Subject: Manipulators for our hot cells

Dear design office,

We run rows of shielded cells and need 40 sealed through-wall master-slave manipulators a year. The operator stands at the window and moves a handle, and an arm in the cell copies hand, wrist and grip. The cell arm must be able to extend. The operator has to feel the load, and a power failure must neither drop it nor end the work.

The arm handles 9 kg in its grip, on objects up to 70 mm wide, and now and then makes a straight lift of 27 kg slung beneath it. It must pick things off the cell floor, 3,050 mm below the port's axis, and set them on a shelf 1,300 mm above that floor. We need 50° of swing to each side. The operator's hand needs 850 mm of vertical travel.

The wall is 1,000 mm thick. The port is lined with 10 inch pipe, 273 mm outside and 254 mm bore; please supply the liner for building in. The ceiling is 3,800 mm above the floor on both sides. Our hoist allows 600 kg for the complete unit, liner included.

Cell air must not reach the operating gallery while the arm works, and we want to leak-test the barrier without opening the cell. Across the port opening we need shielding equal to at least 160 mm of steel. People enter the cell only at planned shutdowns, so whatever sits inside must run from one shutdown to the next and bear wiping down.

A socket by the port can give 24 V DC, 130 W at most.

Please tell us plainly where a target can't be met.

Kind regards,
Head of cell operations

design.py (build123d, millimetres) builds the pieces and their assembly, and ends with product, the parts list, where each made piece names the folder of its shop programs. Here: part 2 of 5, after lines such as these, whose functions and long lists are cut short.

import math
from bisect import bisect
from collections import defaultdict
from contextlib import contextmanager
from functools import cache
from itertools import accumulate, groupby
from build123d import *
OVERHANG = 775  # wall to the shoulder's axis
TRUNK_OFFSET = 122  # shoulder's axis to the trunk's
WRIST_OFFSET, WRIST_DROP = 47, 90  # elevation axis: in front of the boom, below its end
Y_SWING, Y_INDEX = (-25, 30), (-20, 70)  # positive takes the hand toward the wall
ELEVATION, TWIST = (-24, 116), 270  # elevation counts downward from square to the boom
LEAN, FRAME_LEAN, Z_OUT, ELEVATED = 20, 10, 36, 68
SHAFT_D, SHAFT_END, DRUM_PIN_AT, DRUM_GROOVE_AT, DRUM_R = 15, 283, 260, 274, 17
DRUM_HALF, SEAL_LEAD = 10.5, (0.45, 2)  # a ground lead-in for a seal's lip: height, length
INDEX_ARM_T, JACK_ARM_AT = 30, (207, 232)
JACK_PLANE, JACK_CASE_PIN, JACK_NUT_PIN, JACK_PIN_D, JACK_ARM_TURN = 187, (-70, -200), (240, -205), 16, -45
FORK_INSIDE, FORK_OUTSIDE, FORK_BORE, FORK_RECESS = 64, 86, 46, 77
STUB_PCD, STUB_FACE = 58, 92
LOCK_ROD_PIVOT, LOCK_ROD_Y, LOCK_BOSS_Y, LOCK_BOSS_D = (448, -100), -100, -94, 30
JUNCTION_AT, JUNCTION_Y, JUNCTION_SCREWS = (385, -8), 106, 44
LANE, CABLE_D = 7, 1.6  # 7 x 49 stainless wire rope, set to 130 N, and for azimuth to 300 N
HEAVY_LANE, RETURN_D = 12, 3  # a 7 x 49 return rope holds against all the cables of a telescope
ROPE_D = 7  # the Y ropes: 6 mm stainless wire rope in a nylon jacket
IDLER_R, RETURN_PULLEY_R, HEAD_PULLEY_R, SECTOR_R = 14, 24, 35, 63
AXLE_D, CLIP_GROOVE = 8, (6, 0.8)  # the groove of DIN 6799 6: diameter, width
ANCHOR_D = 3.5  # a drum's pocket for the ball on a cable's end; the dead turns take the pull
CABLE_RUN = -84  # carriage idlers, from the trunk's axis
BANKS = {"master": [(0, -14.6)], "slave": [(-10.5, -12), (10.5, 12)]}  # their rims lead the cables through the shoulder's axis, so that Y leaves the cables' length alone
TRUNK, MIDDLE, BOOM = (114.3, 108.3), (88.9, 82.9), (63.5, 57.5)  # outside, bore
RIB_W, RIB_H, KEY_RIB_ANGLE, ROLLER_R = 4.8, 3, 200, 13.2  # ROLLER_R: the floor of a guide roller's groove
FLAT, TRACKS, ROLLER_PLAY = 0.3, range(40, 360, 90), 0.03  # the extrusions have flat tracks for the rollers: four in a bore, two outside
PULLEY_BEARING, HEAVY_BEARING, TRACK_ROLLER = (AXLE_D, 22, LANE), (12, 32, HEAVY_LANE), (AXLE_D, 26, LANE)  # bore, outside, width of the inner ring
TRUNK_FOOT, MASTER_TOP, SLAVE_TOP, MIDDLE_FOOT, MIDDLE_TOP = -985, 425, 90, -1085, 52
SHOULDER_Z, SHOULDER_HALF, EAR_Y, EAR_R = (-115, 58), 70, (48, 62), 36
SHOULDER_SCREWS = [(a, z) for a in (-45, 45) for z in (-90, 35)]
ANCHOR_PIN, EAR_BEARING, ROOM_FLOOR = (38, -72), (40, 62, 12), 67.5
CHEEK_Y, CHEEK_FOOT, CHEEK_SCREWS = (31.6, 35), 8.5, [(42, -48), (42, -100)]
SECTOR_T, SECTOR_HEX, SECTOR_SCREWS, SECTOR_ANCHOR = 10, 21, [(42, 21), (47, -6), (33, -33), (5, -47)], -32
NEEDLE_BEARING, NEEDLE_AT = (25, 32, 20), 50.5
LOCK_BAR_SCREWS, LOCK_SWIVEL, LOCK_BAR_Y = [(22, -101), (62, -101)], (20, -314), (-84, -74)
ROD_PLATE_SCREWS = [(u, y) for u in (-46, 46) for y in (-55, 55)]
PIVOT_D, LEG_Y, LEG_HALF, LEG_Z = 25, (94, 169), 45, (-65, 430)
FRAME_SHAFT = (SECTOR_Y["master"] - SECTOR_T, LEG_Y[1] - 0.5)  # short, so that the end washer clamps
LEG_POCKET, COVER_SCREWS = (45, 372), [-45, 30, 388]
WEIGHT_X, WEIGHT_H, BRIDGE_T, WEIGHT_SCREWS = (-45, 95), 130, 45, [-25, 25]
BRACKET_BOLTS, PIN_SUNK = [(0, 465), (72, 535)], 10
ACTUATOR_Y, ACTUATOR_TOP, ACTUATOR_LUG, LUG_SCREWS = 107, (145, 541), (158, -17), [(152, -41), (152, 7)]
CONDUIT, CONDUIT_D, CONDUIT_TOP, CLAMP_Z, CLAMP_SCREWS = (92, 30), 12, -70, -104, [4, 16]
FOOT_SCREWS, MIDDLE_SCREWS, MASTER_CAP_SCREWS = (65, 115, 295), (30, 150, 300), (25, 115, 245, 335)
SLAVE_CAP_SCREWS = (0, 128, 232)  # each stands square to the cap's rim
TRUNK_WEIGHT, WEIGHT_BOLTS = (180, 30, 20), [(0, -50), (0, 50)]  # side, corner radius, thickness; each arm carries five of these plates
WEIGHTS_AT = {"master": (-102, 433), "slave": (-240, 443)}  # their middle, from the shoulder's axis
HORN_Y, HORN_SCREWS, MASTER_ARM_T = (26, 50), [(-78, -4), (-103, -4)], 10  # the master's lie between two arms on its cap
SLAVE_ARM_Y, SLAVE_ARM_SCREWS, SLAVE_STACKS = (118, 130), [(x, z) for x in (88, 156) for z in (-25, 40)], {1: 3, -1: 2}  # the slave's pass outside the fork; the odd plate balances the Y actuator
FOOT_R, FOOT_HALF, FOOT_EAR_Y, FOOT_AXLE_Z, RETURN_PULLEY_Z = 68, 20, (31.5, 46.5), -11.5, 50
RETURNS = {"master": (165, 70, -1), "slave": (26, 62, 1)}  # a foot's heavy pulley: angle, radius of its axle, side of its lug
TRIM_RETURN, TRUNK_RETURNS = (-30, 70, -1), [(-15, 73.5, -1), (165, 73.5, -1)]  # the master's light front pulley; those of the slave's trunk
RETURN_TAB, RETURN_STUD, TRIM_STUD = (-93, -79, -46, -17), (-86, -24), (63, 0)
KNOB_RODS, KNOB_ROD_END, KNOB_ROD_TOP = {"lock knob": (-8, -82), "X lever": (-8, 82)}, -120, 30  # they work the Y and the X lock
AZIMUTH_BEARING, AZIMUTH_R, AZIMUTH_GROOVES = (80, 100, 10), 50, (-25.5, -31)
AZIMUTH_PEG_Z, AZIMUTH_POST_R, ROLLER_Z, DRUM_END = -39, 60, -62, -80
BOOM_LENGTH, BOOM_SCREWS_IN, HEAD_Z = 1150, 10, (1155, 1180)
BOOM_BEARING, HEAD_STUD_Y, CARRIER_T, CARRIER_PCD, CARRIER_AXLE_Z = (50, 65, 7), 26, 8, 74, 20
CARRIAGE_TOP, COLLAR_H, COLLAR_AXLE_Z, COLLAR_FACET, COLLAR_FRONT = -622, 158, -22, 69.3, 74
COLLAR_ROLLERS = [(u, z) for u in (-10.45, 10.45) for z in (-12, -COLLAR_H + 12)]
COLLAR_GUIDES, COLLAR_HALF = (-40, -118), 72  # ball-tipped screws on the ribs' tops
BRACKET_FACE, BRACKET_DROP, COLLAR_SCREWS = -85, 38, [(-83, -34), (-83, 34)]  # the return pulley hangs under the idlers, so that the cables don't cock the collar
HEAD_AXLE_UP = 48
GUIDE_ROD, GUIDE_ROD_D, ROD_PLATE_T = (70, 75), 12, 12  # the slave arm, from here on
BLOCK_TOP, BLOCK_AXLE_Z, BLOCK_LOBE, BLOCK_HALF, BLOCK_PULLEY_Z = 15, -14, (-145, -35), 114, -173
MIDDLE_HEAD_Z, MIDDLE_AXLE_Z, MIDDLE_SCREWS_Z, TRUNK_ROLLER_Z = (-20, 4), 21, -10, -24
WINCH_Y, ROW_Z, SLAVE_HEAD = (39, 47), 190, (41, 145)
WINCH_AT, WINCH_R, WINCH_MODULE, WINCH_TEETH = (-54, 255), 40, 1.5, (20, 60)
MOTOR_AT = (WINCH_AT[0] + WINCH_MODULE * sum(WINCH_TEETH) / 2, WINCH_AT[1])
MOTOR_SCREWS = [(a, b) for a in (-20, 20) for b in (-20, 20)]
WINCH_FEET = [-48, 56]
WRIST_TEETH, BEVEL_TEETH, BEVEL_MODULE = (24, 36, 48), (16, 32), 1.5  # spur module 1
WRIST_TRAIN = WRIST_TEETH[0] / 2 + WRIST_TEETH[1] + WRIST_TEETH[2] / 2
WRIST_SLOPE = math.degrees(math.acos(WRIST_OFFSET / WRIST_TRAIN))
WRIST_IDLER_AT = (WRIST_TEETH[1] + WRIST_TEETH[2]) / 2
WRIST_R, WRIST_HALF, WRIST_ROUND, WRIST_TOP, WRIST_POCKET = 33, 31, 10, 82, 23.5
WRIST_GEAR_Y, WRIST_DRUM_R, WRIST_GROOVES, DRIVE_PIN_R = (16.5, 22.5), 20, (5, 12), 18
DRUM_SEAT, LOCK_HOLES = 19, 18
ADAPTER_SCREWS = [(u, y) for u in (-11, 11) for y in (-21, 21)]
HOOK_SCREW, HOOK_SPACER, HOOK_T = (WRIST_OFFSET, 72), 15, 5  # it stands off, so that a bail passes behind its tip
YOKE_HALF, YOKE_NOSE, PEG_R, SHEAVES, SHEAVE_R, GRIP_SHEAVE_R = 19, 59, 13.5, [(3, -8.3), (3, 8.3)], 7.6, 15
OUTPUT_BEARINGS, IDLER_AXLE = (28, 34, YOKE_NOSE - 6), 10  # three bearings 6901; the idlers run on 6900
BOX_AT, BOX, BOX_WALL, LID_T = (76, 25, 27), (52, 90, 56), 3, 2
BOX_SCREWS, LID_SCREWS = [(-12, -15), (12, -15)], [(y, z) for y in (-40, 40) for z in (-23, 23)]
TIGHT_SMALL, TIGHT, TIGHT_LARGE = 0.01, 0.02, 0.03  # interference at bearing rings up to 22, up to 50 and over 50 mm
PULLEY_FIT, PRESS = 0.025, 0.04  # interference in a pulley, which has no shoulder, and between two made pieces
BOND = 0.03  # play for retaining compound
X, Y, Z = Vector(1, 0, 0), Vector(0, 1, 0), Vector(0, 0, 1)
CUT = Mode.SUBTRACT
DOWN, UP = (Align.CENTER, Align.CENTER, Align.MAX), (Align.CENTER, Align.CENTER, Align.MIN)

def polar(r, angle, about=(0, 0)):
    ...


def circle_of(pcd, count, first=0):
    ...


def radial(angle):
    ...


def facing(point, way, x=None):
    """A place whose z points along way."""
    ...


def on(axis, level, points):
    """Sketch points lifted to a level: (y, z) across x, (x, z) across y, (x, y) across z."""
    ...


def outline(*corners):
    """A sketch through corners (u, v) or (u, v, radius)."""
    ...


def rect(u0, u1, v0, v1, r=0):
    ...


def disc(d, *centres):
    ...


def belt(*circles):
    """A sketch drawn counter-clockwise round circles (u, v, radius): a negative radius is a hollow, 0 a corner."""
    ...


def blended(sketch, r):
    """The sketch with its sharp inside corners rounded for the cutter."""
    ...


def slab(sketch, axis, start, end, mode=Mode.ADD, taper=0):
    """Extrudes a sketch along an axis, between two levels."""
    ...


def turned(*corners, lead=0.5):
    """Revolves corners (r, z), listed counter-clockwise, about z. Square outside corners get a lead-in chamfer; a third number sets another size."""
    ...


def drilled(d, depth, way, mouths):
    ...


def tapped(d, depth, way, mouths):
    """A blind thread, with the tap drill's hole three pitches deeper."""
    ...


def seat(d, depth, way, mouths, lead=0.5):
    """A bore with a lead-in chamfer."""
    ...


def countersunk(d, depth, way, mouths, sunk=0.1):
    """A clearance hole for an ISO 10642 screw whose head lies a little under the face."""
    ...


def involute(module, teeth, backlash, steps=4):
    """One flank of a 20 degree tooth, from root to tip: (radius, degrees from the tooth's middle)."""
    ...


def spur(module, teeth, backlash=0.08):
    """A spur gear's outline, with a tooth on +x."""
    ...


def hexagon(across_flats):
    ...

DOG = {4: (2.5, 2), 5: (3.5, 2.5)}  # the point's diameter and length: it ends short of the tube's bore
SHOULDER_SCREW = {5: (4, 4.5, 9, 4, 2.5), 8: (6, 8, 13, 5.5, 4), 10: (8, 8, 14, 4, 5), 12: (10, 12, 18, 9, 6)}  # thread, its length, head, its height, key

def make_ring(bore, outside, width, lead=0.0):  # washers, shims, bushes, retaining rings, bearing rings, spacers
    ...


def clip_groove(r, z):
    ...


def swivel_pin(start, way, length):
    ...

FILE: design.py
@cache
def make_jack_screw():  # Tr 16 x 4, plain at its major diameter
    with BuildPart() as screw:
        slab(disc(16), "x", 38, 430)
        slab(disc(22), "x", 430, 438)
    return screw.part


@cache
def make_jack_nut():
    inside = JACK_ARM_AT[0] - JACK_PLANE
    with BuildPart() as nut:
        slab(rect(-19, 19, -17, 17, 5), "z", -17, inside - 0.1)
        swivel_pin(inside - 0.1, 1, JACK_ARM_AT[1] - JACK_ARM_AT[0] + 0.1)
        slab(disc(16.1), "x", -19, 19, CUT)
    return nut.part


@cache
def make_junction_box():  # bought, with a terminal strip and four cord grips; it stands on z = 0
    with BuildPart() as box:
        slab(rect(-32, 32, -26, 26, 6), "z", 0, 30)
        fillet(box.edges().group_by(Axis.Z)[-1], 3)
        slab(disc(14, (-16, 15), (0, 15), (16, 15)), "y", 26, 36)
        slab(disc(14, (-12, 15)), "x", 32, 42)
        drilled(4.5, 30, -Z, on("z", 30, [(s * JUNCTION_SCREWS / 2, 0) for s in (-1, 1)]))
        drilled(8, 24, -Z, on("z", 30, [(s * JUNCTION_SCREWS / 2, 0) for s in (-1, 1)]))
    return box.part


@cache
def make_wall_socket():  # bought, with its locking plug
    with BuildPart() as socket:
        slab(rect(-22, 22, -22, 22, 5), "z", 0, 4)
        turned((0, 4), (14, 4), (14, 24), (11, 24), (11, 44), (7, 52), (0, 52))
    return socket.part


# ======================================================================== Shoulder and balance frame
@cache
def make_pivot_stub():
    race, bore, journal, start = (37 - TIGHT) / 2, (NEEDLE_BEARING[1] - TIGHT) / 2, (EAR_BEARING[0] + TIGHT) / 2, EAR_Y[1] - EAR_BEARING[2]  # race: bearing 6805
    land = NEEDLE_AT + NEEDLE_BEARING[2]
    with BuildPart() as stub:
        turned((bore, start), (journal, start), (journal, EAR_Y[1]), (21.8, EAR_Y[1], 0), (21.8, FORK_INSIDE), (FORK_BORE / 2 - 0.02, FORK_INSIDE), (FORK_BORE / 2 - 0.02, FORK_OUTSIDE),
               (37, FORK_OUTSIDE), (37, STUB_FACE), (race, STUB_FACE), (race, STUB_FACE - 7), (bore, STUB_FACE - 7), (bore, land + 5), (bore - 1.5, land + 5), (bore - 1.5, land), (bore, land))
        countersunk(5, STUB_FACE - FORK_OUTSIDE, -Z, on("z", STUB_FACE, circle_of(STUB_PCD, 4, 45)))
    return stub.part


LEG_KEY, SHAFT_COLLAR = (LEG_Y[0] + 10, 56), (STUB_FACE - 14, STUB_FACE - 7)  # the key: where it starts, and its length


@cache
def make_frame_shaft():  # it joins a leg of the balance frame to a sector
    (start, end), (back, front), r = FRAME_SHAFT, SHAFT_COLLAR, PIVOT_D / 2 - 0.005
    with BuildPart() as shaft:
        turned((0, start), (r, start, 1), (r, back), (14, back), (14, front), (r, front), (r, end, 1), (0, end))
        slab(disc(30) - hexagon(SECTOR_HEX - 0.05), "z", start, start + SECTOR_T, CUT)
        slab(belt((0, LEG_KEY[0] + 4, 4), (0, sum(LEG_KEY) - 4, 4)), "y", PIVOT_D / 2 - 4, PIVOT_D, CUT)
        tapped(8, 18, -Z, [(0, 0, end)])
    return shaft.part


def make_spacer(shaft, length):
    return make_ring(shaft + 0.1, shaft + 4, length)


def make_leg_spacer():
    return make_ring(PIVOT_D + 0.1, 28.6, LEG_Y[0] - STUB_FACE)


@cache
def make_end_washer():
    with BuildPart() as washer:
        turned((4.2, 0), (14.3, 0, 0), (14.3, 3, 1), (4.2, 3), lead=0)
    return washer.part


def keyed_bore():
    return disc(PIVOT_D) + rect(-4, 4, 0, PIVOT_D / 2 + 3.3)


@cache
def make_sector_wheel():  # the master's sit on the frame shafts, the slave's are screwed to the shoulder
    core, rim, flange = SECTOR_R - ROPE_D / 2, SECTOR_R + 3.5, (SECTOR_T - ROPE_D - 0.4) / 2
    with BuildPart() as wheel:
        turned((0, 0), (rim, 0), (rim, flange), (core, flange), (core, SECTOR_T - flange), (rim, SECTOR_T - flange), (rim, SECTOR_T), (0, SECTOR_T), lead=0)
        slab(hexagon(SECTOR_HEX), "z", 0, SECTOR_T, CUT)
        drilled(8, SECTOR_T, -Z, on("z", SECTOR_T, SECTOR_SCREWS))
        drilled(14, SECTOR_T, -Z, on("z", SECTOR_T, [polar(SECTOR_R - 7, SECTOR_ANCHOR)]))  # for the barrel nipple that is swaged on the rope
    return wheel.part


@cache
def make_bank_cheek(side):
    (inner, outer), low, foot = (side * y for y in CHEEK_Y), CHEEK_SCREWS[1][1] - 7, ROOM_FLOOR - CHEEK_FOOT
    with BuildPart() as cheek:
        slab(belt((2, -1, 25), (ANCHOR_PIN[0], ANCHOR_PIN[1] + 2, -10), (50, low, 0), (ROOM_FLOOR, low, 0), (ROOM_FLOOR, 10, 0)), "y", inner, outer)
        slab(rect(foot, ROOM_FLOOR, low, CHEEK_SCREWS[0][1] + 7), "y", outer, side * (EAR_Y[0] - 0.2))
        drilled(AXLE_D, CHEEK_Y[1] - CHEEK_Y[0], Y * side, on("y", inner, BANKS["master"] + BANKS["slave"]))
        drilled(6.6, CHEEK_FOOT, X, on("x", foot, [(side * y, z) for y, z in CHEEK_SCREWS]))
    return cheek.part


def ribbed(tube, play=0.0):
    """The outside of a tube with its two guide ribs."""
    reach = tube[0] / 2 + RIB_H + play
    return disc(tube[0] + 2 * play) + rect(-RIB_W / 2 - play, RIB_W / 2 + play, -reach, reach)


def socket_for(tube, u=0, play=0.15, notch=10):
    """The hole that takes a ribbed tube; its round-ended notches are a cutter wide."""
    reach = tube[0] / 2 + RIB_H + play + 0.8 - notch / 2
    return disc(tube[0] + 2 * play, (u, 0)) + belt((u, -reach, notch / 2), (u, reach, notch / 2))


def dog_screw_holes(spots, reach, tube, u=0):
    """Radial threads, 12 long, for the screws whose points enter the tube's wall."""
    wall = reach - tube[0] / 2
    for angle, z in spots:
        mouth = Vector(u, 0, z) + radial(angle) * reach
        drilled(5, wall + 1, -radial(angle), [mouth])
        if wall > 12:
            drilled(5.2, wall - 12, -radial(angle), [mouth])


@cache
def make_shoulder(master):
    (low, high), u, half, ear = SHOULDER_Z, TRUNK_OFFSET, SHOULDER_HALF, EAR_Y[1] - EAR_Y[0]
    with BuildPart() as shoulder:
        slab(outline((74, -half), (u + half, -half, 32), (u + half, half, 32), (74, half)), "z", low, high)
        slab(belt((0, 0, EAR_R), (20, low + 12, 12), (80, low, 0), (80, high, 0), (56, high - 20, 20)), "y", -EAR_Y[1], EAR_Y[1])
        slab(rect(-EAR_R, 57, -EAR_Y[0], EAR_Y[0]), "z", low, high, CUT)
        for side in (-1, 1):
            slab(rect(50, ROOM_FLOOR, *sorted((side * 26, side * EAR_Y[0]))), "z", low, high, CUT)  # room for the sector and the bank's cheek
            seat(EAR_BEARING[1] - TIGHT_LARGE, EAR_BEARING[2], -Y * side, [(0, side * EAR_Y[1], 0)])
            if not master:
                drilled(20.5, 1.9, -Y * side, on("y", side * EAR_Y[1], SECTOR_SCREWS))
                countersunk(8, ear - 1.9, -Y * side, on("y", side * (EAR_Y[1] - 1.9), SECTOR_SCREWS))
                tapped(8, 17, -Y * side, on("y", side * half, SLAVE_ARM_SCREWS))
            tapped(6, 9, X, on("x", ROOM_FLOOR, [(side * y, z) for y, z in CHEEK_SCREWS]))
        drilled(56, 2 * EAR_Y[1], -Y, [(0, EAR_Y[1], 0)])
        slab(socket_for(TRUNK, u, notch=19), "z", low, high, CUT)
        drilled(AXLE_D, 2 * EAR_Y[1], -Y, on("y", EAR_Y[1], [ANCHOR_PIN]))
        tapped(6, 12, Z, on("z", low, [(u + a, y) for a, y in ROD_PLATE_SCREWS]))
        if master:
            drilled(8, ear, Y, on("y", -EAR_Y[1], LOCK_BAR_SCREWS))
            tapped(8, 13, -Y, on("y", half, LUG_SCREWS))
            tapped(4, 7, -X, on("x", u + half, [(y, CLAMP_Z) for y in CLAMP_SCREWS]))
        dog_screw_holes(SHOULDER_SCREWS, 86, TRUNK, u)
    return shoulder.part


LEG_W = LEG_Y[1] - LEG_Y[0]


@cache
def make_leg():
    (low, high), half = LEG_Z, LEG_W / 2
    with BuildPart() as leg:
        slab(outline((-LEG_HALF, low, 14), (LEG_HALF, low, 5), (LEG_HALF, high), (-LEG_HALF, high)), "y", -half, half)
        slab(rect(-half + 6, half - 6, *LEG_POCKET, 12), "x", LEG_HALF - 76, LEG_HALF, CUT)
        slab(keyed_bore(), "y", -half, half, CUT)
        tapped(4, 8, -X, on("x", LEG_HALF, [(0, z) for z in COVER_SCREWS]))
        tapped(10, 24, -Z, on("z", high, [(x, 0) for x in WEIGHT_SCREWS]))
    return leg.part


@cache
def make_leg_cover():
    with BuildPart() as cover:
        slab(rect(-LEG_W / 2 + 1, LEG_W / 2 - 1, LEG_Z[0] + 6, COVER_SCREWS[-1] + 12, 4) - disc(4.5, *[(0, z) for z in COVER_SCREWS]), "z", 0, 2)
    return cover.part


@cache
def make_balance_weight(bracket=False):  # with the bridge it balances what the slave's own weights leave; the far one carries the actuator's bracket
    with BuildPart() as weight:
        slab(rect(*WEIGHT_X, -LEG_W / 2, LEG_W / 2, 4), "z", 0, WEIGHT_H)
        drilled(11, WEIGHT_H, Z, [(x, 0, 0) for x in WEIGHT_SCREWS])
        if bracket:
            tapped(10, 20, Y, on("y", -LEG_W / 2, [(x, z - LEG_Z[1]) for x, z in BRACKET_BOLTS]))
    return weight.part


@cache
def make_bridge_weight():
    screws = [(x, s * sum(LEG_Y) / 2) for x in WEIGHT_SCREWS for s in (-1, 1)]
    with BuildPart() as bridge:
        slab(rect(*WEIGHT_X, 0, BRIDGE_T, 4), "y", -LEG_Y[1], LEG_Y[1])
        drilled(11, BRIDGE_T, -Z, on("z", BRIDGE_T, screws))
        drilled(18, 15, -Z, on("z", BRIDGE_T, screws))
    return bridge.part


def pin_seat(at, depth):
    """The shoulder of an actuator's pin is sunk into the face y = LEG_Y[0], so that its thread isn't bent."""
    drilled(12, PIN_SUNK, -Y, on("y", LEG_Y[0], [at]))
    drilled(10, depth, -Y, on("y", LEG_Y[0], [at]))


@cache
def make_actuator_bracket():
    with BuildPart() as bracket:
        slab(belt((*BRACKET_BOLTS[0], 14), (*ACTUATOR_TOP, 16), (*BRACKET_BOLTS[1], 18)), "y", LEG_Y[0] - 12, LEG_Y[0])
        slab(disc(28, ACTUATOR_TOP), "y", LEG_Y[0] - 22, LEG_Y[0] - 12)
        drilled(11, 12, -Y, on("y", LEG_Y[0], BRACKET_BOLTS))
        pin_seat(ACTUATOR_TOP, 22)
    return bracket.part


@cache
def make_actuator_lug():
    (x, low), (_, high) = LUG_SCREWS
    with BuildPart() as lug:
        slab(rect(x - 20, x + 22, low - 12, high + 12, 6), "y", SHOULDER_HALF, LEG_Y[0])
        drilled(9, 24, -Y, on("y", LEG_Y[0], LUG_SCREWS))
        drilled(14, 9, -Y, on("y", LEG_Y[0], LUG_SCREWS))
        pin_seat(ACTUATOR_LUG, 24)
    return lug.part


# The Y actuator is bought: a screw jack with an eye at each end. Its rear eye is the origin, the pins lie along y and the rod points to +z.
ACTUATOR_GEARBOX, ACTUATOR_MOTOR_Y, ACTUATOR_ROD_L = (265, 335), 42, 375


@cache
def make_actuator_case():
    (back, front), motor = ACTUATOR_GEARBOX, (0, ACTUATOR_MOTOR_Y)
    with BuildPart() as case:
        slab(belt((0, 0, 14), (0, 24, 14)), "y", -12.9, 11.9)
        slab(disc(25), "z", 20, back)  # the tube that covers the screw
        slab(belt((0, 8, 24), (*motor, 26)), "z", back, front)
        slab(disc(48, motor), "z", back - 125, back - 10)
        slab(disc(38, motor), "z", back - 135, back)
        slab(disc(20.1), "z", 30, front, CUT)
        slab(disc(12.03), "y", -13, 13, CUT)
    return case.part


@cache
def make_actuator_rod():  # its eye is the origin
    with BuildPart() as rod:
        slab(disc(20), "z", -ACTUATOR_ROD_L, -8)
        slab(disc(28), "y", -12.9, 11.9)
        slab(disc(12.03), "y", -13, 13, CUT)
    return rod.part


# ======================================================================== Y lock
def lock_span(swing):
    """From the lock rod's pivot to the swivel, with the arm at this angle."""
    x, z = polar(math.hypot(*LOCK_SWIVEL), math.degrees(math.atan2(LOCK_SWIVEL[1], LOCK_SWIVEL[0])) - swing, (OVERHANG, 0))
    return math.dist(LOCK_ROD_PIVOT, (x, z))


LOCK_ROD_START, SWIVEL_R, SWIVEL_FLANK = 20, 12, 20
LOCK_ROD_END = round(lock_span(Y_SWING[0])) + 26
LOCK_COLLARS = (lock_span(Y_SWING[1]) - SWIVEL_R - 8, lock_span(Y_SWING[0]) + SWIVEL_R)  # the stops of Y


@cache
def make_lock_bar():
    with BuildPart() as bar:
        slab(belt((*LOCK_BAR_SCREWS[0], 16), (*LOCK_SWIVEL, 18), (58, -142, -20), (*LOCK_BAR_SCREWS[1], 14)), "y", *LOCK_BAR_Y)
        slab(belt((*LOCK_BAR_SCREWS[0], 11), (*LOCK_BAR_SCREWS[1], 11)), "y", LOCK_BAR_Y[1], -EAR_Y[1])
        drilled(9, 22, Y, on("y", LOCK_BAR_Y[0], LOCK_BAR_SCREWS))
        seat(16, 10, Y, on("y", LOCK_BAR_Y[0], [LOCK_SWIVEL]))
    return bar.part


def swivel_eye():
    """Corners (y, z) of the rod's way. The screw wedges the rod between its two lower flanks."""
    flank = lambda z: round(4.02 / math.cos(math.radians(SWIVEL_FLANK)) + z * math.tan(math.radians(SWIVEL_FLANK)), 2)
    side = [(flank(-4.6), -4.6), (flank(1), 1), (flank(1), 2.5), (flank(-4.6), 4.6)]
    return side + [(-y, z) for y, z in side[::-1]]


@cache
def make_lock_swivel():  # the rod passes along x through the origin
    bar, r = LOCK_ROD_Y - LOCK_BAR_Y[0] + 0.1, 7.98
    groove = bar - 10.3
    with BuildPart() as swivel:
        turned((0, groove - 3), (r, groove - 3), (r, groove - 1.1, 0), (7.6, groove - 1.1), (7.6, groove), (r, groove, 0), (r, bar), (SWIVEL_R, bar), (SWIVEL_R, 16), (0, 16))
        slab(outline(*swivel_eye()), "x", -SWIVEL_R, SWIVEL_R, CUT)
        drilled(6, 16, -Z, [(0, 0, 16)])
    return swivel.part


@cache
def make_lock_rod():
    with BuildPart() as rod:
        turned((0, LOCK_ROD_START), (4, LOCK_ROD_START), (4, LOCK_ROD_END), (0, LOCK_ROD_END))
        drilled(3, 8, -X, [(4, 0, z + 4) for z in LOCK_COLLARS])
    return rod.part


@cache
def make_lock_screw(d, length, shaft, shank=0, shank_at=0):  # the flexible shaft is crimped into its head; a plain shank runs in a seal
    head, top = shaft / 2 + 3.5, length + 2 * shaft + 6
    r, (high, long) = shank / 2 - 0.005, SEAL_LEAD
    neck = [(d / 2, shank_at), (r - high, shank_at), (r, shank_at + long), (r, length)] if shank else [(d / 2, length)]
    with BuildPart() as screw:
        turned((0, 0), (d / 2, 0, 0.1 * d), *neck, (head, length), (head, top), (shaft / 2, top, 0), (shaft / 2, length + 5), (0, length + 5))
    return screw.part


@cache
def make_knob_rod():  # it hangs on an E-clip; the flexible shaft is crimped into its top
    with BuildPart() as rod:
        turned((0, KNOB_ROD_END), (4, KNOB_ROD_END, 0.8), *clip_groove(4, 0), (4, KNOB_ROD_TOP, 0.3), (2.5, KNOB_ROD_TOP), (2.5, KNOB_ROD_TOP - 12), (0, KNOB_ROD_TOP - 12), lead=0)
    return rod.part


# ======================================================================== Telescope
def tracks(size, angles):
    """What lies outside flats across a circle of this size."""
    return [rect(size / 2 - FLAT, size, -10, 10).rotate(Axis.Z, angle) for angle in angles]


def tube_section(tube):
    """A tube that runs in another has tracks outside; one that another runs in has tracks and a key rib in its bore."""
    outside, bore = ribbed(tube), disc(tube[1])
    if tube != TRUNK:
        outside -= tracks(tube[0], (0, 180))
    if tube != BOOM:
        bore -= [*tracks(tube[1], TRACKS), rect(tube[1] / 2 - RIB_H, tube[1], -3, 3).rotate(Axis.Z, KEY_RIB_ANGLE)]
    return outside - bore


def on_track(size, roller, side):
    """The radius of the axle of a roller that runs outside (1) or inside (-1) a tube."""
    return size / 2 - FLAT + side * (roller[1] / 2 + ROLLER_PLAY)


def lug_plan(angle, inner, outer, side, bearing, r=2):
    """The lug that takes the shoulder screw of a wheel whose plane holds the tube's axis."""
    lane = bearing[2]
    return rect(inner, outer, *sorted((side * lane / 2, side * (lane / 2 + SHOULDER_SCREW[bearing[0]][1] + 2))), r).rotate(Axis.Z, angle)


def lug_face(angle, r, side, z, bearing):
    """Where that screw goes in; its head lies toward +z."""
    return Rot(0, 0, angle) * facing((r, side * bearing[2] / 2, z), -Y * side, X)


def lug_thread(angle, r, side, z, bearing):
    face, (d, reach, *_) = lug_face(angle, r, side, z, bearing), SHOULDER_SCREW[bearing[0]]
    drilled(d, reach + 2, radial(angle + 90) * side, [face.position])


def pulley_lug(angle, r, side, bearing=HEAVY_BEARING):
    return lug_plan(angle, r - 9, r + 9, side, bearing, 3)


def wall_holes(d, tube, spots):
    for angle, z in spots:
        drilled(d, 5, -radial(angle), [radial(angle) * (tube[0] / 2) + Z * z])


SLOTS = {"light": (54, 10), "heavy": (62, 16)}  # length and width


def pulley_slot(tube, angle, foot, kind="heavy"):
    (length, width), z = SLOTS[kind], foot + RETURN_PULLEY_Z
    slot = belt((0, z - (length - width) / 2, width / 2), (0, z + (length - width) / 2, width / 2))
    extrude(Plane(origin=radial(angle) * (tube[1] / 2 - 2), x_dir=radial(angle + 90), z_dir=radial(angle)) * slot, amount=6, mode=CUT)


def trunk_holes(top, cap_screws):
    wall_holes(DOG[5][0] + 0.1, TRUNK, SHOULDER_SCREWS + [(a, TRUNK_FOOT + 10) for a in FOOT_SCREWS] + [(a, top - 9) for a in cap_screws])


@cache
def make_master_trunk():
    with BuildPart() as trunk:
        slab(tube_section(TRUNK), "z", TRUNK_FOOT, MASTER_TOP)
        trunk_holes(MASTER_TOP, MASTER_CAP_SCREWS)
        wall_holes(9, TRUNK, [(180, TRUNK_FOOT + 10)])
        pulley_slot(TRUNK, TRIM_RETURN[0], TRUNK_FOOT, "light")
        pulley_slot(TRUNK, RETURNS["master"][0], TRUNK_FOOT)
    return trunk.part


@cache
def make_slave_trunk():
    with BuildPart() as trunk:
        slab(tube_section(TRUNK), "z", TRUNK_FOOT, SLAVE_TOP)
        trunk_holes(SLAVE_TOP, SLAVE_CAP_SCREWS)
        for angle, _, _ in TRUNK_RETURNS:
            pulley_slot(TRUNK, angle, TRUNK_FOOT)
    return trunk.part


@cache
def make_middle_tube():
    with BuildPart() as tube:
        slab(tube_section(MIDDLE), "z", MIDDLE_FOOT, MIDDLE_TOP)
        wall_holes(DOG[5][0] + 0.1, MIDDLE, [(a, MIDDLE_FOOT + 10) for a in FOOT_SCREWS])
        wall_holes(DOG[4][0] + 0.1, MIDDLE, [(a, MIDDLE_TOP + MIDDLE_SCREWS_Z) for a in MIDDLE_SCREWS])
        pulley_slot(MIDDLE, RETURNS["slave"][0], MIDDLE_FOOT)
    return tube.part


BOOM_SCREWS = [(a, z) for z in (BOOM_SCREWS_IN, BOOM_LENGTH - BOOM_SCREWS_IN) for a in range(45, 360, 90)]


@cache
def make_boom():
    with BuildPart() as boom:
        slab(tube_section(BOOM), "z", 0, BOOM_LENGTH)
        for angle, z in BOOM_SCREWS:
            countersunk(3, 4, -radial(angle), [radial(angle) * (BOOM[0] / 2) + Z * z], sunk=0.2)
    return boom.part


BOOM_BEARING_AT = HEAD_Z[0] + 3


@cache
def make_boom_plug():
    top, spigot, journal, ring = BOOM_LENGTH, BOOM[1] / 2 - 0.1, (BOOM_BEARING[0] + TIGHT) / 2, BOOM_BEARING_AT + BOOM_BEARING[2]
    with BuildPart() as plug:
        turned((21, top - 20), (spigot, top - 20), (spigot, top), (BOOM[0] / 2, top), (BOOM[0] / 2, top + 3), (27, top + 3), (27, BOOM_BEARING_AT), (journal, BOOM_BEARING_AT),
               (journal, ring, 0), (journal - 1, ring), (journal - 1, ring + 1.6), (journal, ring + 1.6, 0), (journal, ring + 5), (21, ring + 5, 1))
        for angle, z in BOOM_SCREWS[4:]:
            drilled(3, 9, -radial(angle), [radial(angle) * spigot + Z * z])
    return plug.part


def key_notch(tube):
    return belt((tube[1] / 2 - RIB_H + 0.3, 0, 3.2), (tube[1], 0, 3.2)).rotate(Axis.Z, KEY_RIB_ANGLE)


HEAD_TUBES = {"master": TRUNK, "slave": MIDDLE}
HEAD_ROPES = {"master": polar(RETURNS["master"][1] - RETURN_PULLEY_R, RETURNS["master"][0]), "slave": polar(CARRIER_PCD / 2, RETURNS["slave"][0])}
HEAD_TRIM_STUD, HEAD_STUDS = polar(TRIM_RETURN[1] - RETURN_PULLEY_R, TRIM_RETURN[0]), [(0, -HEAD_STUD_Y), (0, HEAD_STUD_Y)]


@cache
def make_boom_head(end):
    """The boom turns in it, and the return rope passes through it to a sleeve on its top"""
    tube = HEAD_TUBES[end]
    (low, high), rim, race, ring = HEAD_Z, tube[1] / 2 - 2 * FLAT, (BOOM_BEARING[1] - TIGHT_LARGE) / 2, BOOM_BEARING_AT + BOOM_BEARING[2]
    with BuildPart() as head:
        turned((race - 2, low), (rim, low), (rim, high), (race, high), (race, ring + 1.6, 0), (race + 1.2, ring + 1.6), (race + 1.2, ring), (race, ring, 0), (race, BOOM_BEARING_AT), (race - 2, BOOM_BEARING_AT))
        slab(key_notch(tube), "z", low, high, CUT)
        drilled(RETURN_D + 0.4, high - low, Z, on("z", low, [HEAD_ROPES[end]]))
        tapped(3, 9, -Z, on("z", high, circle_of(CARRIER_PCD, 4)))
        if end == "master":
            tapped(4, 10, Z, on("z", low, [HEAD_TRIM_STUD]))
    return head.part


@cache
def make_roller_carrier(end):
    """It sits on the boom's head, with four rollers on the tube's tracks and the studs of the two Z cables"""
    tube = HEAD_TUBES[end]
    rim, r, spigot, (u, y) = tube[1] / 2 - 2 * FLAT, on_track(tube[1], PULLEY_BEARING, -1), BOOM_BEARING[1] / 2 - 0.05, HEAD_ROPES[end]
    with BuildPart() as carrier:
        turned((21, -2), (spigot, -2), (spigot, 0), (rim, 0, 0), (rim, CARRIER_T, 0), (21, CARRIER_T, 0))
        slab(key_notch(tube) + belt((u, y, 4), (2 * u, 2 * y, 4)), "z", 0, CARRIER_T, CUT)
        for angle in TRACKS:
            slab(lug_plan(angle, r - 7, r + 7, 1, PULLEY_BEARING), "z", CARRIER_T, CARRIER_AXLE_Z + 7)
            lug_thread(angle, r, 1, CARRIER_AXLE_Z, PULLEY_BEARING)
        drilled(3.4, CARRIER_T, -Z, on("z", CARRIER_T, circle_of(CARRIER_PCD, 4)))
        drilled(4, CARRIER_T + 2, -Z, on("z", CARRIER_T, HEAD_STUDS))
    return carrier.part


HOIST_AT, MIDDLE_ROPES = (WINCH_AT[0] + WINCH_R, -WINCH_Y[1] - 1.5), [polar(r - RETURN_PULLEY_R, angle) for angle, r, _ in TRUNK_RETURNS]


@cache
def make_middle_head():  # it rests on the tube's end; the lugs of its four rollers meet the cap
    (low, top), rim, r = MIDDLE_HEAD_Z, TRUNK[1] / 2 - 2 * FLAT, on_track(TRUNK[1], HEAVY_BEARING, -1)
    with BuildPart() as head:
        slab(disc(2 * rim) - disc(58) - key_notch(TRUNK), "z", low, top)
        slab(socket_for(MIDDLE), "z", low, 0, CUT)
        for angle in TRACKS:
            slab(lug_plan(angle, r - 8, r + 10, 1, HEAVY_BEARING), "z", top, SLAVE_TOP - MIDDLE_TOP)
            lug_thread(angle, r, 1, MIDDLE_AXLE_Z, HEAVY_BEARING)
        drilled(RETURN_D + 0.4, top - low, -Z, on("z", top, MIDDLE_ROPES))
        drilled(CABLE_D + 0.9, top - low, -Z, on("z", top, [HOIST_AT]))
        for angle in MIDDLE_SCREWS:
            drilled(4, 11, -radial(angle), [radial(angle) * rim + Z * MIDDLE_SCREWS_Z])
    return head.part


def weight_plan(x=0, z=0):
    side, corner, _ = TRUNK_WEIGHT
    return rect(x - side / 2, x + side / 2, z - side / 2, z + side / 2, corner)


@cache
def make_trunk_weight():
    with BuildPart() as weight:
        slab(weight_plan(), "z", 0, TRUNK_WEIGHT[2])
        drilled(11, TRUNK_WEIGHT[2], Z, WEIGHT_BOLTS)
    return weight.part


def weight_bolts(end):
    return [(WEIGHTS_AT[end][0] + x, WEIGHTS_AT[end][1] + z) for x, z in WEIGHT_BOLTS]


MASTER_ARM_SCREWS = [(TRUNK_OFFSET + u, MASTER_TOP + z) for u, z in HORN_SCREWS]


@cache
def make_master_weight_arm():
    x, z = MASTER_ARM_SCREWS[0]
    with BuildPart() as arm:
        slab(blended(weight_plan(*WEIGHTS_AT["master"]) + rect(WEIGHTS_AT["master"][0], x + 12, z - 18, z + 18, 10), 15), "z", 0, MASTER_ARM_T)
        drilled(9, MASTER_ARM_T, Z, MASTER_ARM_SCREWS)
        drilled(11, MASTER_ARM_T, Z, weight_bolts("master"))
    return arm.part


@cache
def make_slave_weight_arm():
    (low, high), (back_low, _, front_low, front_high), t = weight_bolts("slave"), SLAVE_ARM_SCREWS, SLAVE_ARM_Y[1] - SLAVE_ARM_Y[0]
    with BuildPart() as arm:
        slab(belt((*low, 16), (*back_low, 14), (*front_low, 14), (*front_high, 14), (*high, 16)), "z", 0, t)
        drilled(9, t, Z, SLAVE_ARM_SCREWS)
        drilled(10, t, Z, [low, high])
    return arm.part


def make_arm_spacer():
    return make_ring(8.5, 20, SLAVE_ARM_Y[0] - SHOULDER_HALF)


@cache
def make_master_cap():
    u = -HEAD_PULLEY_R
    with BuildPart() as cap:
        horns = [rect(HORN_SCREWS[1][0] - 12, -30, *sorted((side * HORN_Y[0], side * HORN_Y[1])), 3) for side in (-1, 1)]
        slab(blended((disc(2 * FOOT_R) & rect(-66, 70, -70, 70)) + horns, 7.5), "z", -18, 10)
        slab(socket_for(TRUNK), "z", -18, 0, CUT)
        slab(rect(-9, 9, -42, 42, 8), "z", 0, 10, CUT)
        for side in (-1, 1):
            slab(rect(u - 18, u + 18, *sorted((side * (3.5 * LANE + 0.1), side * 35)), 4), "z", 10, HEAD_AXLE_UP + 12)
        drilled(AXLE_D, 70, -Y, [(u, 35, HEAD_AXLE_UP)])
        for side in (-1, 1):
            tapped(8, 17, -Y * side, on("y", side * HORN_Y[1], HORN_SCREWS))
        dog_screw_holes([(a, -9) for a in MASTER_CAP_SCREWS], FOOT_R, TRUNK)
    return cap.part


@cache
def make_slave_cap():
    with BuildPart() as cap:
        slab(outline((-63, -FOOT_R, 45), (66, -FOOT_R, 24), (66, FOOT_R, 24), (-63, FOOT_R, 45)), "z", -18, 10)
        slab(socket_for(TRUNK), "z", -18, 0, CUT)
        slab(rect(-9, 9, -38, 38, 8), "z", 0, 10, CUT)
        drilled(6, 10, -Z, on("z", 10, [HOIST_AT]))
        drilled(5.3, 28, -Z, on("z", 10, [(u, s * sum(WINCH_Y) / 2) for u in WINCH_FEET for s in (-1, 1)]))
        drilled(9.5, 6, Z, on("z", -18, [(u, s * sum(WINCH_Y) / 2) for u in WINCH_FEET for s in (-1, 1)]))
        dog_screw_holes([(a, -9) for a in SLAVE_CAP_SCREWS], 82, TRUNK)
    return cap.part


@cache
def make_foot_bracket(end):
    """Its origin is the tube's end. The master's has a pad for the lamp box, ears for the locks' handles and a tab for the return rope."""
    master, tube = end == "master", HEAD_TUBES[end]
    back = -1 if master else 1  # the side of the azimuth idlers
    axle, pulleys = -back * CABLE_RUN, [(RETURNS[end], HEAVY_BEARING)] + [(TRIM_RETURN, PULLEY_BEARING)] * master
    lugs = [pulley_lug(*at, bearing) for at, bearing in pulleys]
    plan = disc(2 * FOOT_R) + disc(21, *[lug.face().center() for lug in lugs])
    for side in (-1, 1):
        plan += rect(*sorted((back * 40, axle + back * 9)), *sorted((side * FOOT_EAR_Y[0], side * FOOT_EAR_Y[1])), 3)
    if master:
        plan += [rect(40, BOX_AT[0], BOX_AT[1] - 19, BOX_AT[1] + 19, 1.5), *(belt((u, y, 10), (u / 2, y / 2, 12)) for u, y in KNOB_RODS.values())]
    with BuildPart() as foot:
        slab(blended(plan, 5.5), "z", -FOOT_HALF, FOOT_HALF)
        if master:
            slab(blended(plan + rect(*RETURN_TAB, 3), 5.5), "z", 6, FOOT_HALF)  # over the idler
        for ((angle, r, side), bearing), lug in zip(pulleys, lugs):
            slab(lug, "z", FOOT_HALF, RETURN_PULLEY_Z + 9)
            lug_thread(angle, r, side, RETURN_PULLEY_Z, bearing)
        slab(socket_for(tube), "z", 0, FOOT_HALF, CUT)
        drilled(min(tube[1] - 4, 94), FOOT_HALF, -Z, [(0, 0, 0)])
        drilled(94, 16, Z, [(0, 0, -FOOT_HALF)])
        seat(AZIMUTH_BEARING[1] - TIGHT_LARGE, AZIMUTH_BEARING[2], Z, [(0, 0, -FOOT_HALF)])
        drilled(AXLE_D, 100, -Y, [(axle, 50, FOOT_AXLE_Z)])
        drilled(8, 14, Z, [(-back * AZIMUTH_POST_R, 0, -FOOT_HALF)])
        dog_screw_holes([(a, 10) for a in FOOT_SCREWS], FOOT_R, tube)
        if master:
            drilled(8, 12, X, [(-FOOT_R, 0, 10)])
            drilled(8.1, 2 * FOOT_HALF, -Z, on("z", FOOT_HALF, KNOB_RODS.values()))
            drilled(6, FOOT_HALF - 6, -Z, on("z", FOOT_HALF, [RETURN_STUD]))
            tapped(4, 9, -Z, on("z", FOOT_HALF, [TRIM_STUD]))
            tapped(5, 9, -X, on("x", BOX_AT[0], [(BOX_AT[1] + y, BOX_AT[2] + z) for y, z in BOX_SCREWS]))
    return foot.part

def foot_rollers(tube, roller):
    """The four rollers where a tube comes out: (angle, radius of the axle, bearing). The grooved ones on its ribs keep it from turning."""
    return [(a, tube[0] / 2 + RIB_H + ROLLER_R + ROLLER_PLAY, PULLEY_BEARING) if a % 180 else (a, on_track(tube[0], roller, 1), roller) for a in range(0, 360, 90)]


@cache
def make_azimuth_drum():
    journal, core, rim, bore = (AZIMUTH_BEARING[0] + TIGHT_LARGE) / 2, AZIMUTH_R - CABLE_D / 2, AZIMUTH_R + 2, BOOM[0] / 2 + RIB_H + 0.5
    ring, under = AZIMUTH_BEARING[2] - FOOT_HALF, AZIMUTH_PEG_Z - 6
    grooves = [p for z in AZIMUTH_GROOVES[::-1] for p in ((rim, z - 2, 0), (core, z - 2), (core, z + 2), (rim, z + 2, 0))]
    with BuildPart() as drum:
        turned((bore, DRUM_END), (rim + 3, DRUM_END), (rim + 3, under), (rim, under), *grooves, (rim, -FOOT_HALF - 1.5), (journal + 3, -FOOT_HALF - 1.5), (journal + 3, -FOOT_HALF, 0), (journal, -FOOT_HALF),
               (journal, ring, 0), (journal - 1.2, ring), (journal - 1.2, ring + 2), (journal, ring + 2, 0), (journal, ring + 5), (bore, ring + 5, 1), lead=0.4)
        rollers = foot_rollers(BOOM, TRACK_ROLLER)
        slab(disc(130) - [lug_plan(angle, 30, 60, -1, bearing, 0) for angle, _, bearing in rollers], "z", DRUM_END, under - 1, CUT)
        for angle, r, bearing in rollers:
            lug_thread(angle, r, -1, ROLLER_Z, bearing)
        drilled(6, 12, X, [(-rim, 0, AZIMUTH_PEG_Z)])
        drilled(ANCHOR_D, 6, -Y, on("y", core, [(0, z) for z in AZIMUTH_GROOVES]))
    return drum.part


COLLAR_PULLEY_AT, COLLAR_STUDS = (COLLAR_FRONT, -17, -COLLAR_H + 15), [(-87, 30), (-66, -33)]


@cache
def make_collar():
    corner = COLLAR_FACET * math.sqrt(2)
    side = [(COLLAR_FRONT, corner - COLLAR_FRONT, 2), (corner - COLLAR_HALF, COLLAR_HALF, 2), (-52, COLLAR_HALF, 2), (-74, 42, 9), (-93, 42, 2)]
    with BuildPart() as collar:
        slab(outline(*side, *[(u, -y, r) for u, y, r in side[::-1]]), "z", -COLLAR_H, 0)
        slab(disc(TRUNK[0] + 3) + rect(-100, 0, -3.5 * LANE - 0.1, 3.5 * LANE + 0.1) + rect(-26, 26, -63.4, 63.4, 8.5), "z", -COLLAR_H, 0, CUT)
        fillet(collar.edges().filter_by(Axis.Z).group_by(Axis.X)[0].sort_by(Axis.Y)[1:3], 1)  # the lips of the cables' slot
        drilled(AXLE_D, 84, -Y, [(CABLE_RUN, 42, COLLAR_AXLE_Z)])
        drilled(5, 2 * COLLAR_HALF, -Y, on("y", COLLAR_HALF, COLLAR_ROLLERS))
        drilled(8, 2 * COLLAR_HALF, -Y, on("y", COLLAR_HALF, [(0, z) for z in COLLAR_GUIDES]))
        tapped(6, 10, -X, [COLLAR_PULLEY_AT])
        tapped(4, 9, -Z, on("z", 0, COLLAR_STUDS[:1]))
        tapped(4, 9, Z, on("z", -COLLAR_H, COLLAR_STUDS[1:]))
        tapped(6, 12, Z, on("z", -COLLAR_H, COLLAR_SCREWS))
    return collar.part


@cache
def make_collar_bracket():  # it hangs under z = 0
    back = BRACKET_FACE + SHOULDER_SCREW[12][1] + 2
    with BuildPart() as bracket:
        slab(rect(-92, back, -42, 42), "z", -10, 0)
        slab(blended(rect(-12, 12, -BRACKET_DROP - 11, 0, 5) + rect(-20, 20, -10, 0), 5.5), "x", BRACKET_FACE, back)
        drilled(10, back - BRACKET_FACE, X, [(BRACKET_FACE, 0, -BRACKET_DROP)])
        drilled(6.6, 10, -Z, on("z", 0, COLLAR_SCREWS))
    return bracket.part


# ======================================================================== Slave carriages and extension winch
PULL_IDLER = (94, 60, 7)  # it turns the cable that draws the Z carriage down, outside the azimuth cable
BLOCK_STUDS, BLOCK_TAB = [(79, -3.5 * LANE), (PULL_IDLER[0] - IDLER_R, PULL_IDLER[1])], (64, -CABLE_RUN - HEAVY_LANE / 2)
RODS = [(a * GUIDE_ROD[0], b * GUIDE_ROD[1]) for a in (-1, 1) for b in (-1, 1)]


@cache
def make_slave_carriage():
    (low, high), u, bank, half = BLOCK_LOBE, -CABLE_RUN, 4.5 * LANE + 0.1, BLOCK_HALF
    side = [(half, low, 3), (half, high, 3), (42, high, 6), (42, BLOCK_TOP, 3)]
    with BuildPart() as block:
        slab(outline(*side, *[(-c[0], *c[1:]) for c in side[::-1]]) - rect(-bank, bank, -37, 7, 5.5), "x", 30, u + 10)
        slab(rect(-56, 56, low, BLOCK_TOP), "x", 30, u - 10, CUT)
        slab(blended(rect(-12, 12, BLOCK_PULLEY_Z - 12, low + 10, 5) + rect(-18, 18, low, low + 15), 5.5), "x", *BLOCK_TAB)  # for the return rope's pulley
        drilled(10, BLOCK_TAB[1] - BLOCK_TAB[0], -X, [(BLOCK_TAB[1], 0, BLOCK_PULLEY_Z)])
        drilled(AXLE_D, 2 * half, -Y, [(u, half, BLOCK_AXLE_Z)])
        drilled(16, high - low, -Z, on("z", high, RODS[2:]))  # a bush at each end
        drilled(4, BLOCK_TOP, -Z, on("z", BLOCK_TOP, BLOCK_STUDS[:1]))
        tapped(4, 9, Z, on("z", low, BLOCK_STUDS[1:]))
    return block.part


def rod_spider(r):
    plan = disc(2 * r)
    for u, y in RODS:
        plan += belt((u, y, 9.5), (0.6 * u, 0.6 * y, 14))
    return plan


@cache
def make_rod_plate():
    with BuildPart() as plate:
        slab(blended(rod_spider(66), 6) - socket_for(TRUNK), "z", -ROD_PLATE_T, 0)
        drilled(6.6, ROD_PLATE_T, -Z, on("z", 0, ROD_PLATE_SCREWS))
        drilled(GUIDE_ROD_D + 0.03, 8, Z, on("z", -ROD_PLATE_T, RODS))
    return plate.part


TRUNK_FOOT_EAR, TRUNK_FOOT_STUD = (PULL_IDLER[1] + LANE / 2, PULL_IDLER[1] + LANE / 2 + 12), (CABLE_RUN, -RETURN_PULLEY_R)


@cache
def make_trunk_foot():
    (u, y), lugs = TRUNK_FOOT_STUD, [pulley_lug(*at) for at in TRUNK_RETURNS]
    web = belt((0, 0, 60), (GUIDE_ROD[0], -GUIDE_ROD[1], 9.5), (*tuple(lugs[0].face().center())[:2], 12))  # under each pulley's lug
    webs = [web, web.rotate(Axis.Z, 180)]
    ear, tab = rect(GUIDE_ROD[0], PULL_IDLER[0] + 9, *TRUNK_FOOT_EAR, 3), rect(u - 9, -50, y - 7, y + 7, 3)
    with BuildPart() as foot:
        slab(blended(rod_spider(72) + webs + ear + tab, 4.5), "z", -6, FOOT_HALF)
        for angle, r, bearing in foot_rollers(MIDDLE, HEAVY_BEARING):
            slab(lug_plan(angle, 50, 69, -1, bearing), "z", TRUNK_ROLLER_Z - 9, -6)
            lug_thread(angle, r, -1, TRUNK_ROLLER_Z, bearing)
        for at, lug in zip(TRUNK_RETURNS, lugs):
            slab(lug, "z", FOOT_HALF, RETURN_PULLEY_Z + 9)
            lug_thread(*at, RETURN_PULLEY_Z, HEAVY_BEARING)
        slab(socket_for(TRUNK), "z", 0, FOOT_HALF, CUT)
        drilled(MIDDLE[0] + 2 * RIB_H + 2, 6, -Z, [(0, 0, 0)])
        drilled(GUIDE_ROD_D + 0.03, 10, -Z, on("z", FOOT_HALF, RODS))
        drilled(AXLE_D, 12, -Y, [(PULL_IDLER[0], TRUNK_FOOT_EAR[1], PULL_IDLER[2])])
        tapped(6, 14, -Z, on("z", FOOT_HALF, [TRUNK_FOOT_STUD]))
        dog_screw_holes([(a, 10) for a in FOOT_SCREWS], 84, TRUNK)
    return foot.part


GUIDE_ROD_Z = (TRUNK_FOOT + FOOT_HALF - 10, SHOULDER_Z[0] - ROD_PLATE_T + 7.6)


@cache
def make_guide_rod():
    with BuildPart() as rod:
        slab(disc(GUIDE_ROD_D), "z", *GUIDE_ROD_Z)
    return rod.part


ROWS = (CABLE_RUN + 2 * IDLER_R, -CABLE_RUN)  # the back and the front row of idlers
WINCH_BASE = SLAVE_TOP + 10


@cache
def make_winch_plate():
    t = WINCH_Y[1] - WINCH_Y[0]
    with BuildPart() as plate:
        slab(belt((-55, WINCH_BASE, 0), (64, WINCH_BASE, 0), (ROWS[1], ROW_Z, 13), (MOTOR_AT[0] + 18, MOTOR_AT[1] + 18, 13), (*WINCH_AT, 18)), "y", -t / 2, t / 2)
        drilled(AXLE_D, t, -Y, on("y", t / 2, [(ROWS[0], ROW_Z), (ROWS[1], ROW_Z), SLAVE_HEAD]))
        seat(24 + BOND, t, -Y, on("y", t / 2, [WINCH_AT]))  # bearing 6802
        drilled(12, t, -Y, on("y", t / 2, [MOTOR_AT]))
        drilled(40, t, -Y, on("y", t / 2, [(-18, 150)]))
        countersunk(4, t, -Y, on("y", t / 2, [(MOTOR_AT[0] + a, MOTOR_AT[1] + b) for a, b in MOTOR_SCREWS]))
        tapped(5, 11, Z, [(u, 0, WINCH_BASE) for u in WINCH_FEET])
    return plate.part


# Along the winch shaft z is the arm's y. Each drum and the gear has a hub with a cross pin.
WINCH_PINS, WINCH_HALF = {"large": -59.5, "small": 34.8, "gear": 58}, 63.5


@cache
def make_winch_shaft():
    with BuildPart() as shaft:
        turned((0, -WINCH_HALF), (SHAFT_D / 2 - 0.005, -WINCH_HALF), (SHAFT_D / 2 - 0.005, WINCH_HALF), (0, WINCH_HALF))
        drilled(4, SHAFT_D, -Y, on("y", SHAFT_D / 2, [(0, z) for z in WINCH_PINS.values()]))
    return shaft.part


@cache
def make_winch_drum(r, width, hub):
    """Its spool starts at z = 0; the hub, with the pin 4 from its end, lies beyond it."""
    core, rim = r - CABLE_D / 2, r + 3
    with BuildPart() as drum:
        turned((SHAFT_D / 2, 0), (rim, 0), (rim, 1), (core, 1), (core, width - 1), (rim, width - 1), (rim, width), (12, width), (12, width + hub), (SHAFT_D / 2, width + hub), lead=0.3)
        drilled(4, 24, -Y, [(0, 12, width + hub - 4)])
        drilled(ANCHOR_D, 6, -Y, [(0, core, 3.4)])
    return drum.part


@cache
def make_winch_gear(teeth, bore):
    back, front = WINCH_Y[1] + 0.2, WINCH_Y[1] + 7.2
    with BuildPart() as gear:
        slab(spur(WINCH_MODULE, teeth, 0.1), "z", back, front)
        slab(disc(24), "z", front, WINCH_HALF)
        seat(bore, WINCH_HALF - back, Z, [(0, 0, back)], 0.3)
        drilled(4, 24, -Y, [(0, 12, WINCH_PINS["gear"])])
    return gear.part


@cache
def make_winch_motor():  # bought; its face is z = 0 and its shaft points to +z
    with BuildPart() as motor:
        slab(rect(-27, 27, -27, 40, 6), "z", -42, 0)
        with Locations(facing((27, 22, -25), X)):
            Cylinder(24, 104, align=UP)
        drilled(10.1, 12, -Z, [(0, 0, 0)])
        drilled(4, 10, -Z, on("z", 0, MOTOR_SCREWS))
    return motor.part


@cache
def make_winch_motor_shaft():
    with BuildPart() as shaft:
        slab(disc(10), "z", -11.9, WINCH_HALF - WINCH_Y[0])
        drilled(4, 10, -Y, [(0, 5, WINCH_PINS["gear"] - WINCH_Y[0])])
    return shaft.part


# ======================================================================== Wrist
WRIST_DRUM_AT, WRIST_IDLER, WRIST_LOCK = polar(WRIST_TRAIN, WRIST_SLOPE), polar(WRIST_IDLER_AT, WRIST_SLOPE), polar(DRIVE_PIN_R, ELEVATED)
WRIST_SCREWS = [polar(25.5, WRIST_SLOPE + s * 90, polar(WRIST_IDLER_AT - 4, WRIST_SLOPE)) for s in (-1, 1)]


@cache
def make_wrist_shell(side):
    """One half of the housing, on that side of y = 0. The screws come from +y."""
    front, back, wall, gear = WRIST_OFFSET - WRIST_R, WRIST_OFFSET + WRIST_R, side * WRIST_POCKET, side * WRIST_GEAR_Y[1]
    up, down = 180 + ELEVATION[0], 180 + ELEVATION[1]
    mouth = outline(polar(YOKE_HALF, up - 90), polar(60, up, polar(YOKE_HALF, up - 90)), polar(90, (up + down) / 2), polar(60, down, polar(YOKE_HALF, down + 90)), polar(YOKE_HALF, down + 90))
    with BuildPart() as shell:
        slab(belt((0, 0, WRIST_R), (*WRIST_DRUM_AT, WRIST_R), (back, WRIST_TOP + 20, 0), (front, WRIST_TOP + 20, 0), (front - 24, WRIST_TOP - 5, -24)), "y", 0, side * WRIST_HALF)
        fillet(shell.edges().group_by(Axis.Y)[-1 if side > 0 else 0].filter_by(lambda e: e.center().Z < WRIST_TOP + 19), WRIST_ROUND)
        slab(rect(-50, 100, WRIST_TOP, 120), "y", -40, 40, CUT)
        slab(belt((0, 0, 27), (*WRIST_SCREWS[0], -5.5), (*WRIST_DRUM_AT, 23), (*WRIST_SCREWS[1], -5.5)) - disc(13, WRIST_IDLER), "y", 0, wall, CUT)
        slab(disc(14, WRIST_IDLER), "y", 0, gear, CUT)
        slab(disc(8.2, WRIST_DRUM_AT), "y", gear + side * 0.1, wall)
        slab(rect(WRIST_OFFSET - 23, WRIST_OFFSET + 23, WRIST_DRUM_AT[1], 90), "y", 0, side * 15, CUT)  # the cables' way in
        slab(mouth, "y", 0, side * 14.3, CUT)  # its ends stop elevation
        seat(16 - TIGHT_SMALL, 5, Y * side, [(0, wall, 0)], 0.3)  # bearing 688
        drilled(11, WRIST_HALF, Y * side, [(0, 0, 0)])
        drilled(SHOULDER_SCREW[IDLER_AXLE][0], WRIST_HALF, Y * side, on("y", 0, [WRIST_IDLER]))
        drilled(4, WRIST_HALF, Y * side, on("y", 0, [WRIST_LOCK]))
        drilled(6, WRIST_HALF, Y * side, on("y", 0, [WRIST_DRUM_AT]))
        drilled(4, 10, -Z, on("z", WRIST_TOP, [(WRIST_OFFSET + u, y) for u, y in ADAPTER_SCREWS if y * side > 0]))
        if side > 0:
            drilled(4.5, WRIST_HALF, Y, on("y", 0, WRIST_SCREWS))
            drilled(7.5, 10, -Y, on("y", WRIST_HALF, WRIST_SCREWS))
            drilled(6, WRIST_HALF - 14, -Y, on("y", WRIST_HALF, [HOOK_SCREW]))
        else:
            tapped(4, 11, -Y, on("y", 0, WRIST_SCREWS))
    return shell.part


@cache
def make_wrist_adapter():  # its flange is the boom's upper stop
    under, spigot = WRIST_TOP - WRIST_DROP, BOOM[1] / 2 - 0.1
    with BuildPart() as adapter:
        turned((0, under), (33.5, under), (37.5, under + 4), (37.5, 0), (spigot, 0), (spigot, 18), (0, 18))
        slab(rect(-23, 23, -15, 15, 5.5), "z", under, 18, CUT)
        drilled(4.5, 18 - under, -Z, on("z", 18, ADAPTER_SCREWS))
        for angle, z in BOOM_SCREWS[:4]:
            drilled(3, 10, -radial(angle), [radial(angle) * spigot + Z * z])
    return adapter.part


@cache
def make_wrist_drum():
    core, rim, bore = WRIST_DRUM_R - CABLE_D / 2, WRIST_DRUM_R + 1.5, DRUM_SEAT / 2
    grooves = [p for z in WRIST_GROOVES for p in ((rim, z - 2.5), (core, z - 2.5), (core, z + 2.5), (rim, z + 2.5))]
    with BuildPart() as drum:
        turned((bore, 1.5, 0.3), (rim, 1.5), *grooves, (rim, 15.5), (bore + 1.2, 15.5), (bore + 1.2, WRIST_GEAR_Y[0]), (bore, WRIST_GEAR_Y[0], 0.3), lead=0)
        drilled(ANCHOR_D, 6, -Y, on("y", core, [(0, z) for z in WRIST_GROOVES]))
    return drum.part


@cache
def make_drum_pinion():  # its sleeve takes the drum, and a bearing 686 at each end
    (start, end), race = WRIST_GEAR_Y, 13 - TIGHT_SMALL
    with BuildPart() as pinion:
        turned((0, 1.5), ((DRUM_SEAT + PRESS) / 2, 1.5), ((DRUM_SEAT + PRESS) / 2, start, 0), (0, start))
        slab(spur(1, WRIST_TEETH[0]), "z", start, end)
        drilled(10, end, -Z, [(0, 0, end)])
        seat(race, 5, -Z, [(0, 0, end)], 0.3)
        seat(race, 5, Z, [(0, 0, 1.5)], 0.3)
    return pinion.part


@cache
def make_wrist_gear(teeth, bore, pinned=False):
    with BuildPart() as gear:
        slab(spur(1, teeth), "z", *WRIST_GEAR_Y)
        seat(bore, 6, -Z, [(0, 0, WRIST_GEAR_Y[1])], 0.3)
        if pinned:
            pin, *others = on("z", WRIST_GEAR_Y[1], circle_of(2 * DRIVE_PIN_R, LOCK_HOLES))
            drilled(3.03, 6, -Z, [pin])
            drilled(4.1, 6, -Z, others)  # the wrist lock enters these
    return gear.part


def bevel_teeth(teeth, mate, first):
    """Straight teeth whose cone has its apex at the origin and opens toward +z."""
    cone, r = math.atan2(teeth, mate), BEVEL_MODULE * teeth / 2
    pitch, outward, virtual = Vector(r, 0, BEVEL_MODULE * mate / 2), Vector(math.cos(cone), 0, -math.sin(cone)), r / math.cos(cone)
    flank = [polar(radius, a) for radius, a in involute(BEVEL_MODULE, teeth / math.cos(cone), 0.16, 3)]
    flank.insert(0, (virtual - 1.25 * BEVEL_MODULE - 0.6, flank[0][1]))
    heel = [pitch + outward * (u - virtual) + Y * (s * v) for s in (1, -1) for u, v in flank[::s]]
    tooth = Solid.make_loft([Wire.make_polygon([p * size for p in heel]) for size in (0.72, 1)], ruled=True)
    return [tooth.rotate(Axis.Z, first + 360 * k / teeth) for k in range(teeth)]


@cache
def make_bevel_wheel():  # bought
    with BuildPart() as wheel:
        turned((6, 9.5), (16.2, 9.5), (23.3, 13.8), (23.3, WRIST_GEAR_Y[0]), (11.985, WRIST_GEAR_Y[0]), (11.985, WRIST_GEAR_Y[1]), (8 - TIGHT_SMALL / 2, WRIST_GEAR_Y[1]), (8 - TIGHT_SMALL / 2, 12.5), (6, 12.5), lead=0)
        add(bevel_teeth(BEVEL_TEETH[1], BEVEL_TEETH[0], 180 / BEVEL_TEETH[1]))
        drilled(3, 5, Z, [(-PEG_R, 0, 9.5)])
        drilled(3, 4, -Z, [(DRIVE_PIN_R, 0, WRIST_GEAR_Y[0])])
    return wheel.part


@cache
def make_bevel_pinion():  # bought
    with BuildPart() as pinion:
        turned((0, 17.6), (7.3, 17.6), (10.35, 25), (7.5, 26), (7.5, 28), (0, 28), lead=0)
        add(bevel_teeth(*BEVEL_TEETH, 0))
        slab(disc(10) & rect(-6, 6, -4.2, 6), "z", 16, 28, CUT)
    return pinion.part


@cache
def make_yoke():
    stop = 180 - TWIST / 2
    cheek = [polar(1.5, stop - 90), polar(15, stop, polar(1.5, stop - 90))]
    with BuildPart() as yoke:
        slab(outline((4, -10), (13, -YOKE_HALF, 6), (34, -YOKE_HALF, 4), (YOKE_NOSE, -14, 2), (YOKE_NOSE, 14, 2), (34, YOKE_HALF, 4), (13, YOKE_HALF, 6), (4, 10)), "y", -14, 14)
        for side in (-1, 1):
            slab(rect(0, 28.3, -20, 20), "y", side * 5, side * 14, CUT)
        slab(disc(23) + (outline(cheek[0], cheek[1], (16, 0), (cheek[1][0], -cheek[1][1]), (cheek[0][0], -cheek[0][1])) & disc(30)), "y", -8.5, 8.5)  # hub, with the stops for twist
        slab(rect(15.5, 28.3, -14.5, 14.5, 2.6), "y", -14, 14, CUT)
        slab(rect(-12, 11.5, -20, 20), "y", -1.5, 1.5, CUT)  # the grip cable's sheaves lie in this slit
        drilled(8, 17, -Y, [(0, 8.5, 0)])
        drilled(3, 17, -Y, on("y", 8.5, SHEAVES))
        seat(24 - TIGHT, YOKE_NOSE - OUTPUT_BEARINGS[0], -X, [(YOKE_NOSE, 0, 0)])
        drilled(2.5, 7, -X, [(16, 0, 0)])
    return yoke.part


@cache
def make_trunnion():
    with BuildPart() as pin:
        turned((0, 2), (4.01, 2), (4.01, 8.5), (5.2, 8.5), (5.2, 12.5), (4.004, 12.5), (4.004, WRIST_POCKET + 6.5), (0, WRIST_POCKET + 6.5), lead=0.3)
    return pin.part


def make_trunnion_spacer():
    return make_ring(8.1, 10.5, WRIST_POCKET - WRIST_GEAR_Y[1])
